Car mechanics and home users already own ratchets and sockets, but many have no torque wrench, or have one that is too long for the space. They need a digital torque adapter: a short tool that fits between a 1/2 in ratchet and the socket, shows the torque, and warns by sound and light when a chosen value is reached. The user sets the value up or down, changes unit and mode, and switches the tool on and off. It must be readable in a dark engine bay.

It must drive 1/2 in and 3/8 in sockets. 1/4 in sockets come later and are outside this job.

It works from 0 to 40 °C, among oily hands, dust and splashes, but isn't immersed. Batteries must be sold everywhere and be changeable by the user.

We make hand tools and small instruments. We and our regular suppliers cover casting, forging, machining, heat treatment, plating, sheet metal, plastics, rubber, printing, electronics and calibration.

| Need | Target or limit |
|---|---|
| Volume | 30,000 a year |
| Factory cost | 25 euros at most |
| Range, both directions | at least 15 to 120 N m |
| Error | 3% of reading |
| Daily torque, either socket size | 120 N m |
| Occasional overload, either size | 150 N m, no lasting harm |
| Male squares (ISO 1174) | 12.59–12.70 and 9.44–9.53 mm |
| Female square | 12.76–13.03 mm |
| Socket pull-off | at least 25 N (1/2 in), 11 N (3/8 in); at most 60 N |
| Overall length, set up for 3/8 in | 115 mm |
| Width | 60 mm |
| Mass with batteries | 300 g |
| Measuring time per set of batteries | 25 h |
| Warning sound | 60 dB at 0.5 m |
| Key force | 3 N at most |
| Drop onto concrete | 1 m |

**Design reasoning**

**What the tool has to survive**

I set full scale at 135 N m and the lowest reading at 13.5 N m, which covers the asked range with some margin. All torque should pass through steel. The plastic only carries the user's hand, which I take as a 5 N m twist, and drops.

**Decisions**

1. **One shaft that twists measurably.** A straight 18 mm shaft would see 16 × 135,000 / (π × 18³) = 118 MPa and give only about 1.5 mV/V. I neck it to 14 mm over 12 mm of length: 251 MPa. The strain at 45 degrees is 251 / (2 × 80,000) = 0.00157, so a full bridge with a gauge factor of 2 gives 3.1 mV/V. A 12 mm waist would give 5 mV/V, but at 0.0025 strain, which is hard on foil and bond in repeated use. Radii of 10 mm lead into the waist. Two foil gauges sit on opposite sides, so bending and temperature largely cancel.

2. **Steel that stays elastic.** Shaft and reducer are 42CrMo4, hardened through to about 48 HRC. Yield is then about 1,420 MPa, or 820 MPa in shear, and the waist works at 0.31 of that.

3. **A removable reducer for 3/8 in.** A second complete instrument would roughly double the cost. A reducer on the 1/2 in square adds 37.5 mm beyond the shaft's shoulder and serves both sizes. Its price is a highly stressed small square: 135,000 / (0.208 × 9.47³) = 764 MPa, or 0.93 of shear yield before counting the ball's hole. I give its root a 3 mm radius, which takes 2 mm more length.

4. **Batteries under the shaft.** Coin cells of 220 mAh would last about 15 h at an estimated 15 mA. Two AAA cells end to end would add another 44.5 mm, for 147 mm overall. One cell on each side of the shaft needs two doors, or one that crosses the housing's seam. Side by side underneath, they set the size: 11 mm shaft radius, 0.25 gap, 1.2 bay roof, 10.95 cell space and 1.6 cover make 25 mm. Hence an octagon 50 mm across flats and 60 mm long. Each cell's spring presses with 1.67 N/mm × 3.2 mm = 5.3 N.

5. **A housing that turns with the shaft but steals no torque.** If plastic gripped both sides of the waist, it would carry part of the load. So the shells hold the shaft only behind the waist, 0.08 mm tight on shank, head and cross pin. The front wall stands 0.4 mm clear. Ribs on flats of the shank, bearing about 6 mm off the axis, would see 5,000 / 12 = 417 N. A 5 × 40 mm cross pin bears about 17.75 mm out, which cuts this to 141 N an end. It also stops the housing from sliding.

6. **Balls that hold the sockets.** Each male square has a spring ball. The recess in the female squares has 30 degree ramps, so a firm pull releases it. Our press can't stake a ball into steel this hard, so I buy greased ball plungers and bond them into drilled holes.

7. **A display that doesn't meet the floor.** The window lies 2 mm below two shoulders, which take a fall onto the top. A segment display costs less than a graphic one and needs little current. An elastomer strip, squeezed from 3.7 to 3 mm, connects it without soldering. One lamp and a 1.6 mm light guide light it from below.

8. **Five flat keys.** Plus, minus, mode, unit and power sit on the upper slope. An embossed film covers steel snap domes on a small board. The film leaves no gaps round the keys for oil. Its seat is open upward as well as to the slope, so the mould needs no slide.

9. **Cheap shells.** Both shells and the cover are ABS, with 2 mm main walls in the shells and no opening that needs a slide. That serves the cost limit at 30,000 a year. Four thread-forming screws, each 5 mm deep in the upper shell, close a lapped seam. The cover has M2 screws in brass inserts, as it is opened often and a clip could spring open in a fall.

**Making the pieces**

- Shaft and reducer: cold forged with the female square, then turned and drilled. The male flats are milled, since our forging dies leave no root radius. Then harden, temper and plate, and bake at about 200 °C soon after plating, as hydrogen from the bath can crack steel this hard; the gauge seat is ground and masked.
- Shells, cover, window and light guide: injection moulded, with drafted walls.
- Contact plates: stamped from 0.3 mm DC01 steel and nickel plated.
- Cell springs: coiled and plated.
- Reflector, diffuser and foam rest: die cut.
- Boards: FR4, assembled by machine.
- Bought: gauges, ball plungers, cross pin, display, connector strip, key film, snap domes, lamp, inserts, screws, cells and gauge coating.

**Putting it together**

1. Drive the pin into the shaft, bond a plunger into each male square, bond and wire the gauges, and coat them.
2. Stick key board, film and window to the upper shell.
3. Lay in display, strip, foam, diffuser and light guide. Screw the main board, with the reflector stuck on it, over them.
4. Melt the inserts into the lower shell. Solder the springs to the contact plates, push the plates in, solder the leads and fold the tabs.
5. Seat the shaft, plug in the leads, close the shells and drive four screws.
6. Fit cells and cover, calibrate, and push on the reducer.

**Check against the brief**

| Target | Verdict |
|---|---|
| Range | Designed for 13.5 to 135 N m; to be tested in both directions |
| Error 3% | To be tested, after calibration and over 0 to 40 °C |
| 120 N m daily | 1/2 in: to be tested; the plain square is at 286 MPa. 3/8 in: missed, estimated good for 87 N m |
| 150 N m overload | 1/2 in: to be tested; waist at 278 MPa. 3/8 in: missed; the plain square reaches 849 MPa, over its yield |
| Squares | Met at nominal size: 12.63 (12.59–12.70) and 9.47 (9.44–9.53) male, 12.9 (12.76–13.03) female; milling, hardening and plating must keep within these, with only 0.03 mm to spare at the tightest |
| Pull-off | To be tested. Estimates: reducer 26 to 31 N greased, 3/8 in socket 10 to 13 N, if its recess has the same ramps. Missed if the grease is washed out: about 120 N bone dry |
| Length 115 mm | Met: 102.5 |
| Width 60 mm | Met: 54 over the corners |
| Mass 300 g | Met: rated at 250; the pieces add up to about 260, of which shaft and reducer are about 23.5 cm³ × 7.85 = 184 g |
| 25 h | To be tested; 1,000 mAh / 15 mA suggests 67 h, and I rate it at 30 |
| 60 dB | To be tested; estimate 70, through three slots facing the sounder |
| Warning light | A red 3 mm lamp in the top, beside the display; to be tested in daylight |
| Key force 3 N | To be tested; estimate 1.3 for the dome plus 0.9 for the film |
| Drop, dust and splashes | To be tested once sealed; sound slots, lamp hole and front gap are open (change 3) |
| Oily hands | To be tested on stressed ABS and acrylic; if they crack, another plastic is needed |
| Readable in the dark | To be tested; a lamp and light guide light the display |
| User changes batteries | AAA cells behind two screws; to be tested with the largest allowed, which clear the cover's slopes by only 0.05 mm; if moulding tolerances use that up, the slopes must be thinned |
| Cost 25 euros at 30,000 a year | Not costed; to be worked out before release, with the dearer reducer. Moulds without slides, the segment display and the shared shaft serve it |

The 3/8 in square is the weak spot. It yields locally below full scale and is estimated to twist off at about 200 N m. Instructions to use 1/2 in sockets above 87 N m won't keep it from snapping under a mechanic's hand.

Three changes are still to be made, and the model below has none of them. All hold up its release:

1. Make the reducer of a stronger steel, such as maraging steel, with a smaller ball hole; it will cost more. Work out its strength, then test it for daily use at 120 N m and overload at 150 N m.
2. Find plungers whose balls slide without grease, the reducer's slim enough for its smaller hole, yet with a spring that holds the 3/8 in socket safely above 11 N. Measure the pull-off of both sizes greased and degreased.
3. Seal the openings: a membrane behind the sound slots, sealant round the lamp, and in the front gap a lip too soft to take noticeable torque.

design.py (build123d, millimetres) builds the pieces and their assembly, and ends with product, the parts list, where each made piece names the folder of its shop programs. Its other words: bodies: what moves as one, the first standing still; joins: how the copies of a body hold; joints: a tree, each at 0 in the pose drawn; holds_by: the pair that keeps a setting, or hand, or load; stops: copies that meet at the end of a range; followers: pushed along until they touch; cables: drawn only; order: each copy with the way it comes from, and how far; show: about six seconds of the product at work; set: formed after fitting; comes_out: pulls right out; in_place: wound, tied or threaded where it sits; yearly: how many are made in a year; spec: the ratings, loads, sizes and flows of such a product; aside: pushed off its place meanwhile.

FILE: design.py
"""Digital torque adapter, 1/2 in drive, 13.5 to 135 N m, with its 3/8 in reducer.

Housing, shaft and main board have their origin on the shaft's axis, at the middle of the housing.
"""
from functools import cache
from math import copysign, cos, pi, radians, sqrt, tan

from build123d import *


# Housing: an octagon, bevelled at both ends like a nut
FLATS, LENGTH, END_D, BEVEL = 50, 60, 42, 30
HALF = FLATS / 2
CORNER_R, EDGE_R = 1.5, 0.8
SIDE_DRAFT, DRAFT, RIB_DRAFT = 2, 1, 0.75
WALL, RIB = 2, 1.2
LAP_H, LAP_L, LAP_PLAY = 1.5, 38, 0.1  # lapped seam
COS45 = cos(radians(45))

# Thread-forming screws
SCREW_D, SCREW_L, HEAD_D, HEAD_H = 1.7, 6.5, 3.2, 1.4
SINK_D, SHELL_SCREWS = 3.4, [(x, y) for x in (-23.5, 23.5) for y in (-21.7, 21.7)]
PILOT_D, PILOT_L, CLEAR_D, POST_D, SEAT = 1.3, 6.5, 2, 4, 1.5
BOSS_D = SINK_D + 2 * RIB

# Display recess and window
RECESS_L, RECESS_Z = 37, 23
RIDGES, RIDGE_PITCH, RIDGE_W, RIDGE_H, RIDGE_RUN = 6, 4.8, 1, 0.2, 0.9  # over the recess's near edge
WINDOW_L, WINDOW_W, WINDOW_T, WINDOW_R = 36, 22, 1.2, 1
FIT = 0.15  # play a side round pieces that lie in a moulded pocket
VIEW_L, VIEW_W = 32, 14
LCD_L, LCD_W, LCD_T, LCD_LEDGE = 35, 20, 2, 2.5
LCD_GAP, STRIP_W, STRIP_H = 2, 2, 3.7  # the connector strip is squeezed by 19 %
REST_W, REST_T = 3, 3  # foam under the display's other edge, squeezed by 33 %
GUIDE_L, GUIDE_T, GLOW_NOTCH = 34.4, 1.6, (2.5, 4)
FILM_T = 0.15  # white reflector under the light guide, diffuser over it
GUIDE_W, GUIDE_Y = LCD_W - LCD_LEDGE - REST_W - 2 * FIT, (REST_W - LCD_LEDGE) / 2
LCD_TOP = RECESS_Z - WINDOW_T - RIB
STRIP_Y = LCD_W / 2 - STRIP_W / 2 - FIT
LAMP_X, LAMP_HOLE_D = 23, 3.4
LAMP_D, LAMP_H, LAMP_RIM, LAMP_PITCH, LAMP_LEAD = 3, 5.16, (3.8, 1), 2.54, 4.5  # a standard 3 mm LED
VENTS, VENT_SIZE = [(x, 19) for x in (14.5, 17, 19.5)], (4, 1.2)  # sound slots, facing the sounder's port

# Main board
BOARD_L, BOARD_W, BOARD_T, BOARD_R = 52, 28, 1.6, 1.5
BOARD_TOP = LCD_TOP - LCD_T - LCD_GAP
BOARD_Z = BOARD_TOP - BOARD_T
BOARD_SCREWS = [(x, y) for x in (-23, 23) for y in (-8, 8)]
LCD_PADS = [((n - 7.5) * 2, STRIP_Y) for n in range(16)]
GLOW_AT = (GLOW_NOTCH[0] / 2 - GUIDE_L / 2, GUIDE_Y)
LAMP_PIN_HOLE_D, SOUNDER_AT = 0.9, (14.6, 8.3)
GAUGE_PLUG, CELL_PLUG, KEY_PLUG, PLUG_H = (-15.5, 10.6), (-8.3, 10.6), (-6.5, -10.6), 4.3  # JST SH sockets under the board, 1 mm pitch
RIBBON_X, RIBBON_PITCH = -4.5, 1.5
RIBBON_XS = [RIBBON_X + (n - 2.5) * RIBBON_PITCH for n in range(6)]

# Key panel, on the upper slope: an embossed polyester film, stuck over a board with five steel snap domes
MAT_L, MAT_W, MAT_R, MAT_DOWN, MAT_SUNK = 47.5, 13, 1, 1.7, 0.3
KEY_PITCH, KEY_D, KEY_H = 9.1, 6.6, 0.4
KEY_XS = [(n - 2) * KEY_PITCH for n in range(5)]
MAT_T = 0.125
KEY_BOARD_L, KEY_BOARD_W, KEY_BOARD_T, KEY_BOARD_R, KEY_WALL = 45, 9, 0.8, 1, 2.4
DOME_D, DOME_W, DOME_H, CROWN_D, KEY_TRAVEL = 6, 4.6, 0.3, 3, 0.22
RIBBON_SLOT = (11, 3.5)
SLOPE = Plane(Vector(0, -COS45, COS45) * HALF, x_dir=(1, 0, 0), z_dir=(0, -1, 1))
PANEL = Plane(SLOPE.from_local_coords((0, -MAT_DOWN, -MAT_SUNK)), x_dir=SLOPE.x_dir, z_dir=SLOPE.z_dir)

# Battery cover and the bay for two AAA cells (IEC R03, 10.5 x 44.5 at most)
COVER_L, COVER_W, COVER_R, NAIL_NOTCH = 52, 31, 2, (4, 1.2)
COVER_T, COVER_SCREWS, COVER_BOSS_D, COVER_BACKING = 1.6, [(-15, 0), (15, 0)], 5.2, 1.8
BOLT_D, BOLT_L, BOLT_HEAD, BOLT_SUNK = 2, 5, (4, 1.6), 0.2  # M2 screws in brass inserts hold the cover
INSERT_D, INSERT_L = 3, 4
COVER_SEAM_Z = COVER_W / 2 - HALF / COS45
COVER_SEAT_Z = -HALF + COVER_T
BOLT_Z, POST_END = -HALF + BOLT_SUNK + BOLT_HEAD[1], COVER_SEAT_Z + SEAT
CELL_D, CELL_L, NUB_D, NUB_H, CELL_Y, CELL_Z = 10.3, 44.3, 3.7, 1.2, 7.8, -17.8
BAY_L, BAY_W, BAY_ROOF, BAY_LIP = 50, 26.4, -12.45, 1.7
PLATE_T, PLATE_W, PLATE_DROP, PLATE_LAP, PLATE_SLOT = 0.3, 8, 3.4, 0.9, 0.5
TAB_W, TAB_L, TAB_SLOT = 2.6, 3, (1, 3.2)  # tabs pass through the bay's roof and are folded onto it
DIMPLE_D, DIMPLE_H = 2.8, 0.8
LINK_W = PLATE_W + 2 * CELL_Y
PLATE_TOP = BAY_ROOF - CELL_Z
TAB_KNEE = PLATE_TOP + RIB - PLATE_T
CELL_X = BAY_L / 2 - PLATE_T - DIMPLE_H - CELL_L  # a cell's minus end
CELL_SPRING = dict(wire=0.5, outer=5.5, active_coils=3, free_length=7.5, fitted_length=BAY_L / 2 - PLATE_T + CELL_X)

# Square drives: 1/2 in male and female and 3/8 in male, to ISO 1174 once plated. Length and ball_at count from where a socket seats; the neck lies between there and the root
DRIVE_12 = dict(af=12.63, corners=16.2, length=15.5, ball_at=8, neck=0, root_r=0.8, blend=0.5,
                ball=5, proud=1.2, sleeve=6, depth=9, newtons=(22, 34))
DRIVE_38 = dict(af=9.47, corners=12.2, length=11, ball_at=5.5, neck=2, root_r=3, blend=3,
                ball=3.5, proud=1, sleeve=4.5, depth=6, newtons=(7, 14))
SOCKET_AF, SOCKET_R, SOCKET_DEPTH, MOUTH_D = 12.9, 0.6, 16.5, 17
GROOVE_D, GROOVE_W, RAMP = 15.1, 1.3, 30  # recess for the ball; its ramps and the lead-in lock only above a friction of 0.58
TIP_LAND, TIP_R, SHOULDER_R, EDGE_BREAK = 0.25, 0.3, 0.2, 0.5
# Each ball sits in a greased plunger, bonded onto the floor of a drilled hole, as the shop can't stake hardened steel
BALL_PLAY, BOND_PLAY, SLEEVE_FLOOR, SLEEVE_EDGE = 0.1, 0.1, 0.4, 0.1
DRILL_POINT = 0.3  # a drill's point is 0.3 d long

# Torsion shaft: 135 N m gives 250 MPa of shear in the waist and 3.1 mV/V from the bridge
SHOULDER_X, HEAD_X, REAR_X = -32.5, 13, 32.5
SHANK_D, SHAFT_HEAD_D, WAIST_D = 18, 22, 14
WAIST_X, WAIST_L, WAIST_R, WAIST_RUN = -9, 12, 10, 6
GAUGE_L, GAUGE_W, GAUGE_T, COAT_T = 9, 6, 0.15, 1

# A cross pin behind the waist keys the housing to the shaft: centre-grooved, to ISO 8742
PIN_X, PIN_D, PIN_L, PRESS_FIT = 8, 5, 40, 0.06
SADDLE_Y, SADDLE_W, SADDLE_WALL, WEB_Y = 17, 9.6, 1.5, 11.5
NIP, FRONT_GAP = 0.08, 0.4  # the shells clamp pin, shank and head, all behind the waist, and stand clear ahead of it

# Reducer: like any 3/8 in square, this one is near yield at its surface with 135 N m, and twists off at about 200
REDUCER_D, REDUCER_L, REDUCER_CONE, REDUCER_EDGE_R = 23, 20.5, 4, 1.5
REDUCER_NECK = -REDUCER_L - REDUCER_CONE

LOW = (Align.CENTER, Align.CENTER, Align.MIN)
HIGH = (Align.CENTER, Align.CENTER, Align.MAX)


# ---------------------------------------------------------------- housing

@cache
def prism(inset=0):
    """The octagonal bar, its sides drafted from the seam."""
    half = HALF - inset
    side_z = half * (sqrt(2) - 1) / (1 - tan(radians(SIDE_DRAFT)))
    quarter = [(half * sqrt(2) - side_z, side_z), (half * tan(pi / 8), half)]
    upper = [(half, 0), *quarter, *[(-y, z) for y, z in reversed(quarter)]]
    with BuildPart() as bar:
        with BuildSketch(Plane.YZ) as section:
            Polygon(*upper, *[(-y, -z) for y, z in upper], align=None)
            if not inset:
                fillet([v for v in section.vertices() if abs(v.Y) > 1], CORNER_R)
        extrude(amount=LENGTH, both=True)
    return bar.part


@cache
def half_form(side, inset=0):
    """The housing's solid form above (1) or below (-1) the seam."""
    end, run = LENGTH / 2 - inset, FLATS / 4
    end_r = END_D / 2 - inset * tan(radians(BEVEL / 2))
    back = end - run * tan(radians(BEVEL))
    with BuildPart() as form:
        with BuildSketch():
            Polygon((-back, end_r + run), (-end, end_r), (-end, 0), (end, 0), (end, end_r), (back, end_r + run), align=None)
        revolve(axis=Axis.X)
        add(prism(inset), mode=Mode.INTERSECT)
        with BuildSketch():
            Rectangle(2 * end, 2 * FLATS)
        extrude(amount=side * FLATS, taper=DRAFT, mode=Mode.INTERSECT)
        if not inset:
            bevels = form.faces().filter_by(GeomType.CONE).edges()
            fillet([e for e in bevels if abs(e.center().Z) > 0.1 and abs(e.center().X) < end - 1], EDGE_R)
    return form.part


def pegs(places, d, z, height, draft=RIB_DRAFT):
    """Posts or core pins, d across at z; a positive draft narrows them toward the far end."""
    with BuildPart() as part:
        with Locations(*[Location((x, y, z), (0 if height > 0 else 180, 0, 0)) for x, y in places]):
            Cone(d / 2, d / 2 - abs(height) * tan(radians(draft)), abs(height), align=LOW)
    return part.part


def shaft_holes():
    """The holes in both end walls: the front one stands clear of the shaft, the rear one closes on its head."""
    with BuildPart() as holes:
        for d, way in ((SHANK_D + 2 * FRONT_GAP, -1), (SHAFT_HEAD_D - NIP, 1)):
            with BuildSketch(Plane.YZ.offset(way * (LENGTH / 2 - WALL - 1))):
                Circle(d / 2)
            extrude(amount=way * FLATS)
    return holes.part


def lap(play=0):
    """The lower shell's lip along both sides; with play, the upper shell's rebate."""
    with BuildPart() as lip:
        with BuildSketch():
            with GridLocations(0, FLATS - 1.5 * WALL, 1, 2):
                Rectangle(LAP_L + 2 * play, WALL / 2 + 2 * play)
        extrude(amount=LAP_H + play, taper=SIDE_DRAFT)
    return lip.part


def saddles(side):
    """A box on each side wall, above (1) or below (-1) the seam, notched for the cross pin.
    Below, two ribs join the boxes and cradle the shank, and two more webs carry the pin."""
    with BuildPart() as boxes:
        with BuildSketch():
            with Locations((PIN_X, 0)):
                Rectangle(SADDLE_W, 2 * HALF)
                Rectangle(SADDLE_W - 2 * SADDLE_WALL, 2 * HALF, mode=Mode.SUBTRACT)
                for y in (SADDLE_Y, WEB_Y):
                    with GridLocations(0, 2 * y + SADDLE_WALL, 1, 2):
                        Rectangle(SADDLE_W, SADDLE_WALL)
                if side > 0:  # the main board passes between the boxes
                    Rectangle(SADDLE_W, 2 * SADDLE_Y, mode=Mode.SUBTRACT)
        extrude(amount=side * HALF, taper=-RIB_DRAFT)
        with Locations((PIN_X, 0)):
            Cylinder((PIN_D - NIP) / 2, FLATS, rotation=(90, 0, 0), mode=Mode.SUBTRACT)
        with BuildSketch():
            shank, head = (SHANK_D - NIP) / 2, (SHAFT_HEAD_D - NIP) / 2
            Polygon((0, 0), (HEAD_X + 1, 0), (HEAD_X + 1, head), (HEAD_X - 1, shank), (0, shank), align=None)
        revolve(axis=Axis.X, mode=Mode.SUBTRACT)
    return boxes.part


@cache
def upper_room():
    """The hollow of the upper shell, lower under the display and behind the keys."""
    with BuildPart() as room:
        add(half_form(1, WALL))
        split(bisect_by=SLOPE.offset(-KEY_WALL), keep=Keep.BOTTOM)
        with BuildSketch(Plane.XY.offset(LCD_TOP)):
            Rectangle(RECESS_L + WALL, FLATS)
        extrude(amount=HALF - LCD_TOP, taper=-30, mode=Mode.SUBTRACT)
        add(saddles(1), mode=Mode.SUBTRACT)
    return room.part


def make_upper_shell():
    with BuildPart() as fittings:
        add(pegs(SHELL_SCREWS, POST_D, 0, HALF, -RIB_DRAFT))
        add(pegs(BOARD_SCREWS, POST_D, BOARD_TOP, HALF - BOARD_TOP, -RIB_DRAFT))
        with BuildSketch(Plane.XY.offset(BOARD_TOP + 2 * FIT)):  # frame round display, strip and light guide
            Rectangle(LCD_L + 2 * (FIT + RIB), LCD_W + 2 * (FIT + RIB))
        extrude(amount=LCD_T + 2 * LCD_GAP, taper=-RIB_DRAFT)
        with BuildSketch(Plane.XY.offset(LCD_TOP)):
            Rectangle(LCD_L + 2 * FIT, LCD_W + 2 * FIT)
        extrude(amount=BOARD_TOP - LCD_TOP, taper=-RIB_DRAFT, mode=Mode.SUBTRACT)
    with BuildPart() as shell:
        add(half_form(1))
        add(upper_room() - fittings.part, mode=Mode.SUBTRACT)
        add([shaft_holes(), lap(LAP_PLAY), pegs(SHELL_SCREWS, PILOT_D, 0, PILOT_L),
             pegs(BOARD_SCREWS, PILOT_D, BOARD_TOP, HALF - WALL - BOARD_TOP - FIT)], mode=Mode.SUBTRACT)
        # display recess, window seat and opening
        with BuildSketch(Plane.XY.offset(RECESS_Z)):
            Rectangle(RECESS_L, FLATS)
        extrude(amount=HALF - RECESS_Z + 1, taper=-45, mode=Mode.SUBTRACT)
        ramps = shell.faces(Select.LAST).filter_by(lambda face: face.center().Z > RECESS_Z + FIT and abs(face.normal_at().X) > 0.5)
        fillet([edge for edge in ramps.edges() if edge.center().Z > RECESS_Z + FIT and edge.center().X**2 < (RECESS_L / 2 + WALL + FIT)**2], EDGE_R)
        with BuildSketch(Plane.XY.offset(RECESS_Z)):
            RectangleRounded(WINDOW_L + 2 * FIT, WINDOW_W + 2 * FIT, WINDOW_R + FIT)
        extrude(amount=-WINDOW_T, taper=DRAFT, mode=Mode.SUBTRACT)
        with BuildSketch(Plane.XY.offset(RECESS_Z)):
            RectangleRounded(VIEW_L, VIEW_W, WINDOW_R)
        extrude(amount=LCD_TOP - RECESS_Z, taper=DRAFT, mode=Mode.SUBTRACT)
        # ridges over the recess's near edge
        y, z, run = RECESS_Z - HALF / COS45, RECESS_Z, RIDGE_RUN
        with BuildSketch(Plane.YZ):
            Polygon((y + run, z), (y + run / 2, z + RIDGE_H), (y - RIDGE_H / 2, z + RIDGE_H), (y - run, z - run + RIDGE_H),
                    (y - run, z - run), (y, z - run), align=None)
        ridge = extrude(amount=RIDGE_W / 2, both=True, mode=Mode.PRIVATE)
        with GridLocations(RIDGE_PITCH, 0, RIDGES, 1):
            add(ridge)
        # seats for key film and key board, open both to the slope and upward
        with BuildSketch(PANEL, mode=Mode.PRIVATE) as mat_seat:
            RectangleRounded(MAT_L + 2 * FIT, MAT_W + 2 * FIT, MAT_R + FIT)
        with BuildSketch(PANEL.offset(-KEY_BOARD_T), mode=Mode.PRIVATE) as board_seat:
            Rectangle(KEY_BOARD_L + 2 * FIT, KEY_BOARD_W + 2 * FIT)
        for seat in (mat_seat, board_seat):
            for way in (PANEL.z_dir, (0, tan(radians(SIDE_DRAFT)), 1)):
                extrude(seat.sketch, amount=WALL, dir=way, mode=Mode.SUBTRACT)
        # ribbon slot, sound slots, lamp hole
        with BuildSketch(Plane.XY.offset(HALF / 2 - 1)):
            with Locations((RIBBON_X, PANEL.offset(-KEY_BOARD_T).origin.Y)):
                SlotOverall(*RIBBON_SLOT)
            with Locations(*VENTS):
                SlotOverall(*VENT_SIZE, rotation=90)
        extrude(amount=HALF / 3, taper=-DRAFT, mode=Mode.SUBTRACT)
        add(pegs([(LAMP_X, 0)], LAMP_HOLE_D, HALF - WALL, WALL, -DRAFT), mode=Mode.SUBTRACT)
    return shell.part


def cover_form(play=0):
    """The cover as a bent strip, its long edges square to the slopes; with play, its seat in the shell."""
    edge, reach = Vector(COVER_W / 2, COVER_SEAM_Z) + Vector(1, 1) * COS45 * play, Vector(-1, 1) * WALL
    with BuildPart() as form:
        with BuildSketch(Plane.YZ):
            side = [edge - reach, edge + reach]
            Polygon(*side, *[(-p.X, p.Y) for p in reversed(side)], (0, -FLATS), align=None)
        extrude(amount=LENGTH / 2, both=True)
        with BuildSketch(Plane.XY.offset(-HALF)):
            RectangleRounded(COVER_L + 2 * play, COVER_W + 3 * play, COVER_R + play)
        extrude(amount=HALF, taper=DRAFT if play else RIB_DRAFT, mode=Mode.INTERSECT)
        add(prism(COVER_T), mode=Mode.SUBTRACT)
    return form.part


@cache
def lower_room():
    """The hollow of the lower shell, round the cell bay and the screw wells; the wall steps in behind the cover's seat."""
    with BuildPart() as backing:
        with Locations((0, 0, COVER_SEAM_Z + COVER_T * COS45 + FIT + COVER_BACKING)):
            Box(LENGTH, FLATS, HALF, align=HIGH)
        add(prism(COVER_T + COVER_BACKING), mode=Mode.SUBTRACT)
    with BuildPart() as room:
        add(half_form(-1, WALL))
        add(backing.part, mode=Mode.SUBTRACT)
        with BuildSketch(Plane.XY.offset(BAY_ROOF + RIB)):
            Rectangle(BAY_L + 2 * RIB, BAY_W + 2 * RIB)
        extrude(amount=-HALF, taper=-DRAFT, mode=Mode.SUBTRACT)
        add([pegs(SHELL_SCREWS, BOSS_D, 0, -HALF, -RIB_DRAFT), saddles(-1)], mode=Mode.SUBTRACT)
    return room.part


def make_lower_shell():
    plates = [(-1, -CELL_Y, PLATE_W), (-1, CELL_Y, PLATE_W), (1, 0, LINK_W)]  # end, y, width
    with BuildPart() as shell:
        add(half_form(-1))
        add([lower_room(), shaft_holes(), cover_form(FIT)], mode=Mode.SUBTRACT)
        add(lap())
        # cell bay, with a T slot for each contact plate
        with BuildSketch(Plane.XY.offset(BAY_ROOF)):
            Rectangle(BAY_L - 2 * BAY_LIP, BAY_W)
            for end, y, width in plates:
                with Locations((end * (BAY_L / 2 - BAY_LIP), y)):
                    Rectangle(2 * BAY_LIP, width - 2 * PLATE_LAP)
                with Locations((end * (BAY_L - PLATE_SLOT) / 2, y)):
                    Rectangle(PLATE_SLOT, width + 2 * FIT)
        extrude(amount=-HALF, taper=-RIB_DRAFT, mode=Mode.SUBTRACT)
        with BuildSketch(Plane.XY.offset(BAY_ROOF)):  # the plates' tabs pass through the roof
            with GridLocations(BAY_L - TAB_SLOT[0], 2 * CELL_Y, 2, 2):
                Rectangle(*TAB_SLOT)
        extrude(amount=RIB, taper=RIB_DRAFT, mode=Mode.SUBTRACT)
        # posts for the cover's inserts, which also part the cells
        add(pegs(COVER_SCREWS, COVER_BOSS_D, BAY_ROOF, POST_END - BAY_ROOF))
        with Locations(*[(x, y, POST_END) for x, y in COVER_SCREWS]):
            Cylinder(INSERT_D / 2, INSERT_L + 1, align=LOW, mode=Mode.SUBTRACT)
        add(pegs(COVER_SCREWS, CLEAR_D, POST_END, BAY_ROOF - POST_END), mode=Mode.SUBTRACT)
        add([pegs(SHELL_SCREWS, SINK_D, -SEAT, -HALF, -RIB_DRAFT), pegs(SHELL_SCREWS, CLEAR_D, -SEAT, SEAT)], mode=Mode.SUBTRACT)
    return shell.part


def cover_sinks():
    return pegs(COVER_SCREWS, BOLT_HEAD[0] + 2 * FIT, BOLT_Z, -HALF - BOLT_Z, -DRAFT)


def make_cover():
    with BuildPart() as cover:
        add(cover_form())
        add(prism(), mode=Mode.INTERSECT)
        add(pegs(COVER_SCREWS, BOLT_HEAD[0] + 2 * (FIT + RIB), COVER_SEAT_Z, SEAT, DRAFT))
        add([cover_sinks(), pegs(COVER_SCREWS, BOLT_D + 2 * FIT, BOLT_Z, SEAT)], mode=Mode.SUBTRACT)
        with Locations((0, -COVER_W / 2, COVER_SEAM_Z)):
            Box(*NAIL_NOTCH, 2 * WALL, mode=Mode.SUBTRACT)
    return cover.part


# ---------------------------------------------------------------- display and keys

def make_window():
    with BuildPart() as window:
        with BuildSketch():
            RectangleRounded(WINDOW_L, WINDOW_W, WINDOW_R)
        extrude(amount=WINDOW_T, taper=DRAFT)
    return window.part


def guide_outline():
    with BuildSketch() as outline:
        Rectangle(GUIDE_L, GUIDE_W)
        with Locations((-GUIDE_L / 2, 0)):  # room for the backlight's lamp
            RectangleRounded(2 * GLOW_NOTCH[0], GLOW_NOTCH[1], 0.5, mode=Mode.SUBTRACT)
    return outline.sketch


def make_light_guide():
    """It lies dry between reflector and diffuser; its underside is frosted in the mould, more so away from the lamp"""
    with BuildPart() as guide:
        extrude(guide_outline(), amount=GUIDE_T, taper=DRAFT)
    return guide.part


def make_reflector():
    with BuildPart() as film:
        extrude(guide_outline(), amount=FILM_T)
    return film.part


def make_diffuser():
    with BuildPart() as film:
        Box(GUIDE_L, GUIDE_W, FILM_T, align=LOW)
    return film.part


def make_display():
    with BuildPart() as glass:
        Box(LCD_L, LCD_W, LCD_T, align=LOW)
        with Locations((0, (LCD_W - LCD_LEDGE) / 2)):  # the contacts lie under the front glass's ledge
            Box(LCD_L, LCD_LEDGE, LCD_T / 2, align=LOW, mode=Mode.SUBTRACT)
    return glass.part


def make_strip():
    with BuildPart() as strip:
        Box(LCD_L, STRIP_W, STRIP_H, align=LOW)
    return strip.part


def make_rest():
    with BuildPart() as rest:
        Box(GUIDE_L, REST_W, REST_T, align=LOW)
    return rest.part

def make_key_mat():
    """The overlay, with a round blister over each snap dome."""
    ball_r = (KEY_D**2 / 4 + KEY_H**2) / (2 * KEY_H)
    with BuildPart() as blister:
        with Locations((0, 0, KEY_H - ball_r)):
            Sphere(ball_r, rotation=(0, 90, 0))
        split(bisect_by=Plane.XY)
    with BuildPart() as film:
        with BuildSketch():
            RectangleRounded(MAT_L, MAT_W, MAT_R)
        extrude(amount=MAT_T)
        for z, mode in ((MAT_T, Mode.ADD), (0, Mode.SUBTRACT)):
            with Locations(*[(x, 0, z) for x in KEY_XS]):
                add(blister.part, mode=mode)
    return film.part


def make_key_board():
    with BuildPart() as board:
        with BuildSketch():
            RectangleRounded(KEY_BOARD_L, KEY_BOARD_W, KEY_BOARD_R)
        extrude(amount=KEY_BOARD_T)
    return board.part

def make_switch():
    """A snap dome's four legs, which stand on the common pads"""
    with BuildPart() as legs:
        Cone(DOME_D / 2, CROWN_D / 2 + 0.1, KEY_TRAVEL + 0.03, align=LOW)
        Box(DOME_W, DOME_W, DOME_H, align=LOW, mode=Mode.INTERSECT)
        Hole(CROWN_D / 2 + 0.03)
    return legs.part


def make_button():
    """Its crown, which snaps down onto the key's own pad"""
    with BuildPart() as crown:
        with Locations((0, 0, KEY_TRAVEL)):
            Cylinder(CROWN_D / 2, DOME_H - KEY_TRAVEL, align=LOW)
    return crown.part


def make_main_board():
    with BuildPart() as board:
        with BuildSketch():
            RectangleRounded(BOARD_L, BOARD_W, BOARD_R)
        extrude(amount=BOARD_T)
        with Locations(*BOARD_SCREWS):
            Hole(CLEAR_D / 2)
        with Locations((LAMP_X, -LAMP_PITCH / 2), (LAMP_X, LAMP_PITCH / 2)):
            Hole(LAMP_PIN_HOLE_D / 2)
    return board.part


def make_lamp():
    with BuildPart() as lamp:
        Cylinder(LAMP_D / 2, LAMP_H, align=LOW)
        fillet(lamp.edges().sort_by(Axis.Z)[-1], 0.48 * LAMP_D)
        Cylinder(LAMP_RIM[0] / 2, LAMP_RIM[1], align=LOW)
        with GridLocations(LAMP_PITCH, 0, 2, 1):
            Box(0.5, 0.5, LAMP_LEAD, align=HIGH)
    return lamp.part


# ---------------------------------------------------------------- shaft and reducer

def ball_x(drive, root):
    return root - drive["neck"] - drive["ball_at"]


def tip_x(drive, root):
    return root - drive["neck"] - drive["length"]


def nose(drive, root, body_d, edge_x, edge_r, end_x):
    """The forged outline of a male end: chamfered tip, round nose, blend, shoulder, and the body as far as end_x."""
    tip, land, over = tip_x(drive, root), drive["af"] / 2 - TIP_LAND, drive["corners"] / 2
    with BuildLine() as line:
        FilletPolyline((tip, 0), (tip, land), (tip + over - land, over), (root, over), (edge_x, body_d / 2), (end_x, body_d / 2),
                       radius=[TIP_R, TIP_R, drive["blend"], edge_r])
    return line.wire()


def shaft_nose():
    return nose(DRIVE_12, SHOULDER_X, SHANK_D, SHOULDER_X, SHOULDER_R, WAIST_X - WAIST_L / 2 - WAIST_RUN)


def reducer_nose():
    return nose(DRIVE_38, REDUCER_NECK, REDUCER_D, -REDUCER_L, REDUCER_EDGE_R, -EDGE_BREAK)


def flats(drive, root):
    """What is taken off the nose for its four flats; milled, as the header's dies give no root radius"""
    with BuildPart() as flat:
        with BuildSketch() as section:
            with Locations((root, drive["af"] / 2)):
                Rectangle(root - tip_x(drive, root) + 1, drive["af"], align=(Align.MAX, Align.MIN))
            fillet(section.vertices().group_by(Axis.X)[-1].sort_by(Axis.Y)[0], drive["root_r"])
        extrude(amount=drive["af"], both=True)
    return [Rot(X=turn) * flat.part for turn in (0, 90, 180, 270)]


def ball_bore(drive):
    """Diameter and depth of the plunger's hole: it stands on the drill's cone, flush with the flat."""
    return drive["sleeve"] + BOND_PLAY, drive["depth"] - SLEEVE_EDGE


def ball_hole(drive, root):
    d, depth = ball_bore(drive)
    with BuildPart() as hole:
        with Locations((ball_x(drive, root), 0, -drive["af"] / 2)):
            Cylinder(d / 2, depth, align=LOW)
            with Locations((0, 0, depth)):
                Cone(d / 2, 0, DRILL_POINT * d, align=LOW)
    return hole.part


def female_square(mouth):
    """The hollow of a 1/2 in female square that opens to +x, with its lead-in and the ball's recess."""
    groove, flat, slope = ball_x(DRIVE_12, mouth), SOCKET_AF / 2 - 0.2, tan(radians(RAMP))
    lead, ramp = MOUTH_D / 2 - flat, GROOVE_D / 2 - flat
    with BuildPart() as hollow:
        with BuildSketch(Plane.YZ.offset(mouth)):
            RectangleRounded(SOCKET_AF, SOCKET_AF, SOCKET_R)
        extrude(amount=-SOCKET_DEPTH)
        with BuildSketch():
            Polygon((mouth, flat), (mouth, MOUTH_D / 2), (mouth - lead / slope, flat), align=None)
            with Locations((groove, flat)):
                Trapezoid(GROOVE_W + 2 * ramp / slope, ramp, RAMP, align=(Align.CENTER, Align.MIN))
        revolve(axis=Axis.X)
    return hollow.part


def make_shaft():
    shank, head, waist = SHANK_D / 2, SHAFT_HEAD_D / 2, WAIST_D / 2
    start, end = WAIST_X - WAIST_L / 2, WAIST_X + WAIST_L / 2
    with BuildPart() as shaft:
        with BuildSketch():
            with BuildLine():
                add(shaft_nose())
                RadiusArc((start - WAIST_RUN, shank), (start, waist), -WAIST_R)
                Line((start, waist), (end, waist))
                RadiusArc((end, waist), (end + WAIST_RUN, shank), -WAIST_R)
                Polyline((end + WAIST_RUN, shank), (HEAD_X - 1, shank), (HEAD_X + 1, head), (REAR_X - EDGE_BREAK, head),
                         (REAR_X, head - EDGE_BREAK), (REAR_X, 0), (tip_x(DRIVE_12, SHOULDER_X), 0))
            make_face()
        revolve(axis=Axis.X)
        add(flats(DRIVE_12, SHOULDER_X), mode=Mode.SUBTRACT)
        add([female_square(REAR_X), ball_hole(DRIVE_12, SHOULDER_X)], mode=Mode.SUBTRACT)
        with Locations(Plane.XZ.move(Pos(X=PIN_X))):
            Hole(PIN_D / 2)
    return shaft.part


def make_reducer():
    body = REDUCER_D / 2
    with BuildPart() as reducer:
        with BuildSketch():
            with BuildLine():
                add(reducer_nose())
                Polyline((-EDGE_BREAK, body), (0, body - EDGE_BREAK), (0, 0), (tip_x(DRIVE_38, REDUCER_NECK), 0))
            make_face()
        revolve(axis=Axis.X)
        add(flats(DRIVE_38, REDUCER_NECK), mode=Mode.SUBTRACT)
        add([female_square(0), ball_hole(DRIVE_38, REDUCER_NECK)], mode=Mode.SUBTRACT)
    return reducer.part


def make_pin():
    with BuildPart() as pin:
        Cylinder(PIN_D / 2, PIN_L)
        chamfer(pin.edges().filter_by(GeomType.CIRCLE), EDGE_BREAK)
        Cylinder((PIN_D + PRESS_FIT) / 2, PIN_L / 3)  # three ridges, 5.25 across until they are driven in
    return pin.part


def make_plunger(drive):
    """The sleeve, its rim closed over the ball; its spring isn't drawn"""
    ball, bore, centre = drive["ball"] / 2, (drive["ball"] + BALL_PLAY) / 2, drive["ball"] / 2 - drive["proud"]
    with BuildPart() as sleeve:
        Cylinder(drive["sleeve"] / 2, drive["depth"], align=LOW)
        chamfer(sleeve.edges().sort_by(Axis.Z)[-1], SLEEVE_EDGE)
        with Locations((0, 0, centre)):
            Sphere(ball, mode=Mode.SUBTRACT)
            Cylinder(bore, drive["depth"] - SLEEVE_FLOOR - centre, align=LOW, mode=Mode.SUBTRACT)
    return sleeve.part


def make_ball(drive):
    with BuildPart() as ball:
        Sphere(drive["ball"] / 2)
    return ball.part


def make_spring(spring):
    with BuildPart() as coil:
        Cylinder(spring["outer"] / 2, spring["fitted_length"], align=LOW)
        Hole(spring["outer"] / 2 - spring["wire"])
    return coil.part


def make_gauge():
    """Foil with two grids at 45 degrees, bent round the +y side of the waist."""
    with BuildPart() as gauge:
        with BuildSketch(Plane.YZ):
            Circle(WAIST_D / 2 + GAUGE_T)
            Circle(WAIST_D / 2, mode=Mode.SUBTRACT)
            Rectangle(WAIST_D, GAUGE_W, align=(Align.MIN, Align.CENTER), mode=Mode.INTERSECT)
        extrude(amount=GAUGE_L / 2, both=True)
    return gauge.part


def make_gauge_coat():
    with BuildPart() as coat:
        with BuildSketch(Plane.YZ):
            Circle(WAIST_D / 2 + COAT_T)
            Circle(WAIST_D / 2, mode=Mode.SUBTRACT)
        extrude(amount=WAIST_L / 2, both=True)
        add([make_gauge(), Rot(X=180) * make_gauge()], mode=Mode.SUBTRACT)
    return coat.part


# ---------------------------------------------------------------- cells, contacts, screws

def plate_outline(width, cells):
    """(x, y, corner radius) of a contact plate in the flat, with a tab over each cell's axis."""
    edge, tip = width / 2, TAB_KNEE + 1.5 * PLATE_T * pi / 2 + TAB_L
    tab = [(TAB_W / 2, PLATE_TOP), (TAB_W / 2, tip), (-TAB_W / 2, tip), (-TAB_W / 2, PLATE_TOP)]
    top = [(edge, PLATE_TOP), *[(cell + x, y) for cell in reversed(cells) for x, y in tab], (-edge, PLATE_TOP)]
    return [(-edge, -PLATE_DROP, 1), (edge, -PLATE_DROP, 1), *[(x, y, PLATE_T) for x, y in top]]


def contact_plate(width, cells, folded=True):
    outline = plate_outline(width, cells)
    with BuildPart() as plate:
        with BuildSketch():
            with BuildLine():
                FilletPolyline([p[:2] for p in outline], radius=[p[2] for p in outline], close=True)
            make_face()
        extrude(amount=PLATE_T)
        if folded:
            split(bisect_by=Plane.XZ.offset(-TAB_KNEE))
            revolve(plate.faces().group_by(Axis.Y)[-1], Axis((0, TAB_KNEE, 2 * PLATE_T), (1, 0, 0)), 90)
            extrude(plate.faces().group_by(Axis.Z)[-1], amount=TAB_L)
        for z, mode in ((PLATE_T, Mode.ADD), (0, Mode.SUBTRACT)):
            with Locations(*[(x, 0, z) for x in cells]):
                Cone(DIMPLE_D / 2 + DIMPLE_H, DIMPLE_D / 2, DIMPLE_H, align=LOW, mode=mode)
    return plate.part


def make_terminal():
    return contact_plate(PLATE_W, [0])


def make_link():
    return contact_plate(LINK_W, [-CELL_Y, CELL_Y])


def make_cell():
    with BuildPart() as cell:
        Cylinder(CELL_D / 2, CELL_L - NUB_H, align=LOW)
        chamfer(cell.edges().filter_by(GeomType.CIRCLE), 0.4)
        Cylinder(NUB_D / 2, CELL_L, align=LOW)
    return cell.part


def make_screw():
    with BuildPart() as screw:
        with BuildSketch(Plane.XZ):
            Polygon((0, -SCREW_L), (0.15, -SCREW_L), (SCREW_D / 2, 0.8 * SCREW_D - SCREW_L), (SCREW_D / 2, 0), (HEAD_D / 2, 0),
                    (HEAD_D / 2, 0.8), (1.1, HEAD_H), (0, HEAD_H), align=None)
        revolve(axis=Axis.Z)
        for turn in (0, 90):
            with Locations((0, 0, HEAD_H)):
                Box(1.7, 0.4, 0.8, rotation=(0, 0, turn), align=HIGH, mode=Mode.SUBTRACT)
    return screw.part


def make_cover_screw():
    with BuildPart() as screw:
        Cylinder(BOLT_HEAD[0] / 2, BOLT_HEAD[1], align=LOW)
        chamfer(screw.edges().sort_by(Axis.Z)[-1], BOLT_HEAD[1] / 2)
        Cylinder(BOLT_D / 2, BOLT_L, align=HIGH)
        for turn in (0, 90):
            with Locations((0, 0, BOLT_HEAD[1])):
                Box(2, 0.5, 1, rotation=(0, 0, turn), align=HIGH, mode=Mode.SUBTRACT)
    return screw.part


def make_insert():
    with BuildPart() as insert:
        Cylinder(INSERT_D / 2, INSERT_L, align=HIGH)
        Hole(BOLT_D / 2)
    return insert.part


# ---------------------------------------------------------------- assembly

AXIS = Pos(Z=HALF)
KEYS = AXIS * PANEL.location
DETENT_X = {"Shaft": ball_x(DRIVE_12, SHOULDER_X), "Reducer": ball_x(DRIVE_38, SHOULDER_X + REDUCER_NECK)}
BALL_Z = {name: HALF - d["af"] / 2 + d["ball"] / 2 - d["proud"] for name, d in (("Shaft", DRIVE_12), ("Reducer", DRIVE_38))}


def in_bay(x, y, way):
    """A place on the cells' level, its z along the bay and its y upward."""
    return AXIS * Plane((x, y, CELL_Z), x_dir=(0, way, 0), z_dir=(way, 0, 0)).location


if __name__ == "__main__":
    screw, switch, button, gauge = make_screw(), make_switch(), make_button(), make_gauge()
    terminal, cell, cell_spring = make_terminal(), make_cell(), make_spring(CELL_SPRING)
    insert, cover_screw, upward = make_insert(), make_cover_screw(), Rot(X=180)
    assembly = Compound(children=[
        AXIS * make_lower_shell(),  # Lower shell-1
        AXIS * make_upper_shell(),  # Upper shell-1
        AXIS * make_cover(),  # Battery cover-1
        AXIS * make_shaft(),  # Shaft-1
        Pos(DETENT_X["Shaft"], 0, BALL_Z["Shaft"]) * make_ball(DRIVE_12),  # Shaft ball-1
        AXIS * Pos(DETENT_X["Shaft"], 0, -DRIVE_12["af"] / 2) * make_plunger(DRIVE_12),  # Shaft plunger-1
        AXIS * Pos(X=PIN_X) * Rot(X=90) * make_pin(),  # Cross pin-1
        AXIS * Pos(X=SHOULDER_X) * make_reducer(),  # Reducer-1
        Pos(DETENT_X["Reducer"], 0, BALL_Z["Reducer"]) * make_ball(DRIVE_38),  # Reducer ball-1
        AXIS * Pos(DETENT_X["Reducer"], 0, -DRIVE_38["af"] / 2) * make_plunger(DRIVE_38),  # Reducer plunger-1
        *[AXIS * Pos(X=WAIST_X) * Rot(X=turn) * gauge for turn in (0, 180)],  # Strain gauge
        AXIS * Pos(X=WAIST_X) * make_gauge_coat(),  # Gauge coat-1
        AXIS * Pos(Z=RECESS_Z - WINDOW_T) * make_window(),  # Window-1
        AXIS * Pos(Z=LCD_TOP - LCD_T) * make_display(),  # Display-1
        AXIS * Pos(0, STRIP_Y, BOARD_TOP) * make_strip(),  # Connector strip-1
        AXIS * Pos(0, (REST_W - LCD_W) / 2, BOARD_TOP) * make_rest(),  # Foam rest-1
        AXIS * Pos(0, GUIDE_Y, BOARD_TOP) * make_reflector(),  # Reflector-1
        AXIS * Pos(0, GUIDE_Y, BOARD_TOP + FILM_T) * make_light_guide(),  # Light guide-1
        AXIS * Pos(0, GUIDE_Y, BOARD_TOP + FILM_T + GUIDE_T) * make_diffuser(),  # Diffuser-1
        AXIS * Pos(Z=BOARD_Z) * make_main_board(),  # Main board-1
        AXIS * Pos(LAMP_X, 0, BOARD_Z + LAMP_LEAD) * Rot(Z=90) * make_lamp(),  # Lamp-1
        KEYS * make_key_mat(),  # Key mat-1
        KEYS * Pos(Z=-KEY_BOARD_T) * make_key_board(),  # Key board-1
        *[KEYS * Pos(X=x) * switch for x in KEY_XS],  # Key switch
        *[KEYS * Pos(X=x) * button for x in KEY_XS],  # Switch button
        *[in_bay(-BAY_L / 2, y, 1) * terminal for y in (-CELL_Y, CELL_Y)],  # Terminal plate
        in_bay(BAY_L / 2, 0, -1) * make_link(),  # Link plate-1
        *[in_bay(way * (PLATE_T - BAY_L / 2), way * CELL_Y, way) * cell_spring for way in (1, -1)],  # Cell spring
        *[in_bay(way * CELL_X, way * CELL_Y, way) * cell for way in (1, -1)],  # Cell
        *[AXIS * Pos(x, y, -SEAT) * upward * screw for x, y in SHELL_SCREWS],  # Screw
        *[AXIS * Pos(x, y, BOARD_Z) * upward * screw for x, y in BOARD_SCREWS],  # Screw
        *[AXIS * Pos(x, y, POST_END) * upward * insert for x, y in COVER_SCREWS],  # Insert
        *[AXIS * Pos(x, y, BOLT_Z) * upward * cover_screw for x, y in COVER_SCREWS],  # Cover screw
    ])


def copies(name, first, last):
    return [f"{name}-{n}" for n in range(first, last + 1)]


def put(names, way, travel):
    return {"put": names, "from": way, "travel": travel}


def lead(colour, d, *points):
    """A wire through points about the axis, each with the way it runs there."""
    return {"d": d, "finish": f"{colour} plastic", "through": [["housing", list(Vector(p) + (0, 0, HALF)), list(way)] for p, way in points]}


UP, DOWN, OUT = [0, 0, 1], [0, 0, -1], list(PANEL.z_dir)
KEY_NAMES = ["plus key", "minus key", "mode key", "unit key", "power key"]
TAB_X, TAB_Z = TAB_L - BAY_L / 2, BAY_ROOF + RIB + PLATE_T
SNAP_DOME = "four-leg snap dome switch 6 mm on adhesive carrier, 1.3 N, travel 0.22"


def plunger(drive, grams):
    name = "smooth spring ball plunger {sleeve} x {depth}, ball {ball}, stroke {proud}, {newtons[0]} to {newtons[1]} N, greased"
    return {"bought": name.format(**drive), "material": "stainless steel 420", "finish": "stainless steel", "grams": grams}


def pin_of(plug, pins, n):
    """Where a wire leaves its plug; the plugs aren't drawn"""
    return plug[0] - copysign(1, plug[1]) * (n - (pins - 1) / 2), plug[1], BOARD_Z - PLUG_H


def tab_of(side, n):
    """A gauge's solder tab: supply, signal, return."""
    return WAIST_X - 3.5, side * WAIST_D / 2, 1.5 - 1.5 * n


product = {
    "name": "Digital torque adapter",
    "yearly": 30000,
    "pieces": {
        "Upper shell": {"folder": "upper_shell", "material": "ABS", "finish": "#38383c plastic"},
        "Lower shell": {"folder": "lower_shell", "material": "ABS", "finish": "#38383c plastic"},
        "Battery cover": {"folder": "cover", "material": "ABS", "finish": "#38383c plastic"},
        "Shaft": {"folder": "shaft", "material": "alloy steel 42CrMo4", "finish": "chrome"},
        "Reducer": {"folder": "reducer", "material": "alloy steel 42CrMo4", "finish": "chrome"},
        "Cell spring": {"folder": "cell_spring", "material": "spring steel", "finish": "nickel"},
        "Terminal plate": {"folder": "terminal", "material": "steel DC01", "finish": "nickel", "set": True},
        "Link plate": {"folder": "link", "material": "steel DC01", "finish": "nickel", "set": True},
        "Window": {"folder": "window", "material": "acrylic", "finish": "clear"},
        "Light guide": {"folder": "light_guide", "material": "acrylic", "finish": "clear"},
        "Reflector": {"folder": "reflector", "material": "PET", "finish": "white plastic"},
        "Diffuser": {"folder": "diffuser", "material": "PET", "finish": "clear"},
        "Foam rest": {"folder": "rest", "material": "foam", "finish": "black rubber"},
        "Main board": {"folder": "main_board", "material": "FR4", "finish": "green plastic"},
        "Key board": {"folder": "key_board", "material": "FR4", "finish": "green plastic"},
        "Shaft plunger": plunger(DRIVE_12, 0.8),
        "Shaft ball": plunger(DRIVE_12, 0.5),
        "Reducer plunger": plunger(DRIVE_38, 0.35),
        "Reducer ball": plunger(DRIVE_38, 0.18),
        "Cross pin": {"bought": "centre-grooved pin ISO 8742 5 x 40", "material": "steel", "finish": "zinc steel", "grams": 6.1},
        "Screw": {"bought": "TAPPING 1.7x6.5"},
        "Cover screw": {"bought": "ISO7045 M2x5"},
        "Insert": {"bought": "INSERT M2x4"},
        "Cell": {"bought": "CELL AAA"},
        "Lamp": {"bought": "LED 3", "finish": "red plastic"},
        "Display": {"bought": "segment LCD 35 x 20, 3 V, 4 commons x 12 segments", "material": "glass", "finish": "#aab4a5 plastic", "grams": 3.3},
        "Connector strip": {"bought": "sponge-backed elastomer LCD connector 35 x 2 x 3.7", "material": "silicone", "finish": "pink rubber", "grams": 0.3},
        "Strain gauge": {"bought": "foil shear gauge, half bridge 2 x 350 ohm at 45 degrees", "material": "polyimide", "finish": "#c8781e plastic", "grams": 0.02},
        "Gauge coat": {"bought": "RTV silicone coating", "material": "silicone", "finish": "white rubber", "grams": 0.6},
        "Key mat": {"bought": "embossed self-adhesive polyester overlay 47.5 x 13 x 0.125", "material": "PET", "finish": "#767882 plastic", "grams": 0.1},
        "Key switch": {"bought": SNAP_DOME, "material": "stainless spring steel 301", "finish": "stainless steel", "grams": 0.01},
        "Switch button": {"bought": SNAP_DOME, "material": "stainless spring steel 301", "finish": "stainless steel", "grams": 0.005},
    },
    "bodies": {
        "housing": ["Lower shell-1"],
        "reducer": ["Reducer-1", "Reducer plunger-1"],
        "shaft ball": ["Shaft ball-1"],
        "reducer ball": ["Reducer ball-1"],
        **{key: [f"Switch button-{n}"] for n, key in enumerate(KEY_NAMES, 1)},
    },
    "joins": [
        *[[f"{name} plunger-1", f"{name}-1", "glue"] for name in ("Shaft", "Reducer")],  # oil-proof retaining compound
        *[[name, "Lower shell-1", "press"] for name in copies("Insert", 1, 2)],  # melted in; their knurl isn't drawn
        ["Cross pin-1", "Shaft-1", "press"],
        *[[name, "Shaft-1", "glue"] for name in ("Strain gauge-1", "Strain gauge-2", "Gauge coat-1")],
        *[[name, "Upper shell-1", "glue"] for name in ("Window-1", "Key board-1", "Key mat-1")],
        ["Reflector-1", "Main board-1", "glue"],
        ["Foam rest-1", "Display-1", "glue"],
        *[[name, "Key board-1", "glue"] for name in ("Key mat-1", *copies("Key switch", 1, 5))],
        # the plates' tabs take their leads while they stand clear of the plastic, and are then folded over
        *[[name, "Lower shell-1", "stake"] for name in ("Terminal plate-1", "Terminal plate-2", "Link plate-1")],
        ["Cell spring-1", "Terminal plate-2", "solder"],
        ["Cell spring-2", "Link plate-1", "solder"],
        ["Lamp-1", "Main board-1", "solder"],
    ],
    "joints": [  # the waist's twist, half a degree at 135 N m, is no joint
        {"name": "reducer", "type": "slide", "on": "housing", "moves": "reducer", "at": [SHOULDER_X, 0, HALF], "axis": [-1, 0, 0],
         "range": [0, 20], "comes_out": True, "holds_by": ["Shaft ball-1", "Reducer-1"]},
        # the balls' ranges end flush with the square
        {"name": "shaft ball", "type": "slide", "on": "housing", "moves": "shaft ball", "at": [DETENT_X["Shaft"], 0, BALL_Z["Shaft"]],
         "axis": UP, "range": [0, DRIVE_12["proud"]]},
        {"name": "reducer ball", "type": "slide", "on": "reducer", "moves": "reducer ball", "at": [DETENT_X["Reducer"], 0, BALL_Z["Reducer"]],
         "axis": UP, "range": [0, DRIVE_38["proud"]]},
        # only the dome's crown moves; the film's blister follows it
        *[{"name": key, "type": "slide", "on": "housing", "moves": key, "at": list((KEYS * Pos(X=x)).position),
           "axis": list(-PANEL.z_dir), "range": [0, KEY_TRAVEL]} for key, x in zip(KEY_NAMES, KEY_XS)],
    ],

    "stops": [
        {"joint": "reducer", "at": 0, "between": ["Reducer-1", "Shaft-1"]},
        {"joint": "shaft ball", "at": 0, "between": ["Shaft ball-1", "Shaft plunger-1"]},
        {"joint": "reducer ball", "at": 0, "between": ["Reducer ball-1", "Reducer plunger-1"]},
    ],
    "followers": [{"joint": "shaft ball", "between": ["Shaft ball-1", "Reducer-1"], "toward": -1}],

    "cables": [  # cell and gauge leads plug in with the upper shell laid open on the far side; their slack then lies beside the cell bay
        *[lead(colour, 0.8, ((TAB_X, side * CELL_Y, TAB_Z), (1, 1, 0.3)), ((-19 - n, 17.5, -11), (1, 1, -0.5)), ((-2, 17 + n, -12), (1, 0, 1)),
               ((-3, 18 + n, -3), (-1, 0, 1)), (pin_of(CELL_PLUG, 2, n), UP))
          for n, (colour, side) in enumerate((("red", -1), ("black", 1)))],
        *[lead(colour, 0.6, (tab_of(-1, n), (0, -0.2, way)), ((WAIST_X - 3.5, 0, way * (WAIST_D / 2 + 0.5)), (0, 1, 0)), (tab_of(1, n), (0, -0.2, -way)))
          for colour, n, way in (("red", 0, 1), ("black", 2, -1))],  # these join the two half bridges, under the coat
        *[lead(colour, 0.6, *start, ((-3 - n, 16, -9), (0, 1, -0.5)), ((-14 - n, 19, -8), (-1, 0, 1)), (pin_of(GAUGE_PLUG, 4, n), UP))
          for n, (colour, *start) in enumerate((
              ("red", (tab_of(1, 0), (0, 1, 0))), ("white", (tab_of(1, 1), (0, 1, 0))),
              ("green", (tab_of(-1, 1), (1, -0.2, -1)), ((WAIST_X, 0, -WAIST_D / 2 - 0.5), (0, 1, 0))), ("black", (tab_of(1, 2), (0, 1, 0)))))],
        *[lead("grey", 0.8, (PANEL.from_local_coords((x, 0, -KEY_BOARD_T)), DOWN), ((x - 2, -15, 0), (0, 1, 0)), (pin_of(KEY_PLUG, 6, n), UP))
          for n, x in enumerate(RIBBON_XS)],
    ],
    "order": [
        {"group": "sensor", "steps": [
            {"put": ["Shaft-1"]}, put(["Cross pin-1"], [0, 1, 0], 35),
            put(["Shaft plunger-1", "Shaft ball-1"], DOWN, 15),
            put(["Strain gauge-1"], [0, 1, 0], 10), put(["Strain gauge-2"], [0, -1, 0], 10),
            {"put": ["Gauge coat-1"], "in_place": "poured"}]},  # brushed on after the leads are soldered
        {"group": "reducer", "steps": [{"put": ["Reducer-1"]}, put(["Reducer plunger-1", "Reducer ball-1"], DOWN, 15)]},
        {"group": "keypad", "steps": [{"put": ["Key board-1"]}, put(copies("Key switch", 1, 5) + copies("Switch button", 1, 5), OUT, 5)]},
        {"group": "board", "steps": [{"put": ["Main board-1"]}, *[put([name], UP, 10) for name in ("Lamp-1", "Reflector-1")]]},
        {"group": "top", "steps": [
            {"put": ["Upper shell-1"]}, put(["@keypad"], OUT, 10), put(["Key mat-1"], OUT, 10), put(["Window-1"], UP, 10),
            *[put([name], DOWN, 25) for name in ("Display-1", "Connector strip-1", "Foam rest-1", "Diffuser-1", "Light guide-1")],
            put(["@board"], DOWN, 30), put(copies("Screw", 5, 8), DOWN, 25)]},
        {"group": "minus contact", "steps": [{"put": ["Terminal plate-2"]}, put(["Cell spring-1"], [1, 0, 0], 5)]},
        {"group": "link contact", "steps": [{"put": ["Link plate-1"]}, put(["Cell spring-2"], [-1, 0, 0], 5)]},
        {"put": ["Lower shell-1"]}, put(copies("Insert", 1, 2), DOWN, 10),
        put(["Terminal plate-1"], DOWN, 20), put(["@minus contact"], DOWN, 20), put(["@link contact"], DOWN, 20),
        put(["@sensor"], UP, 20), put(["@top"], UP, 20), put(copies("Screw", 1, 4), DOWN, 25),
        put(copies("Cell", 1, 2), DOWN, 20),  # each goes in tilted, against its spring
        put(["Battery cover-1"], DOWN, 10), put(copies("Cover screw", 1, 2), DOWN, 10),
        {**put(["@reducer"], [-1, 0, 0], 20), "aside": {"Shaft ball-1": [0, 0, DRIVE_12["proud"]]}},
    ],
    "show": [
        {"move": {"reducer": 20}, "seconds": 1}, {"move": {"reducer": 0}, "seconds": 1},
        {"move": {"reducer ball": DRIVE_38["proud"]}, "seconds": 0.3}, {"move": {"reducer ball": 0}, "seconds": 0.3},
        {"move": {"power key": KEY_TRAVEL}, "seconds": 0.4}, {"move": {"power key": 0}, "seconds": 0.4},
        {"move": {"plus key": KEY_TRAVEL}, "seconds": 0.4}, {"move": {"plus key": 0}, "seconds": 0.4},
        {"light": True, "seconds": 2},
    ],
    "spec": {
        "volts": 3, "run_hours": 30, "grams": 250, "size": [REAR_X - tip_x(DRIVE_38, SHOULDER_X + REDUCER_NECK), FLATS, FLATS],
        # the torque runs about the reducer's slide, from the rear square to the front one
        "loads": [{"joint": "reducer", "newton_metres": 135}, *[{"joint": key, "newtons": 2.5} for key in KEY_NAMES]],
    },
}
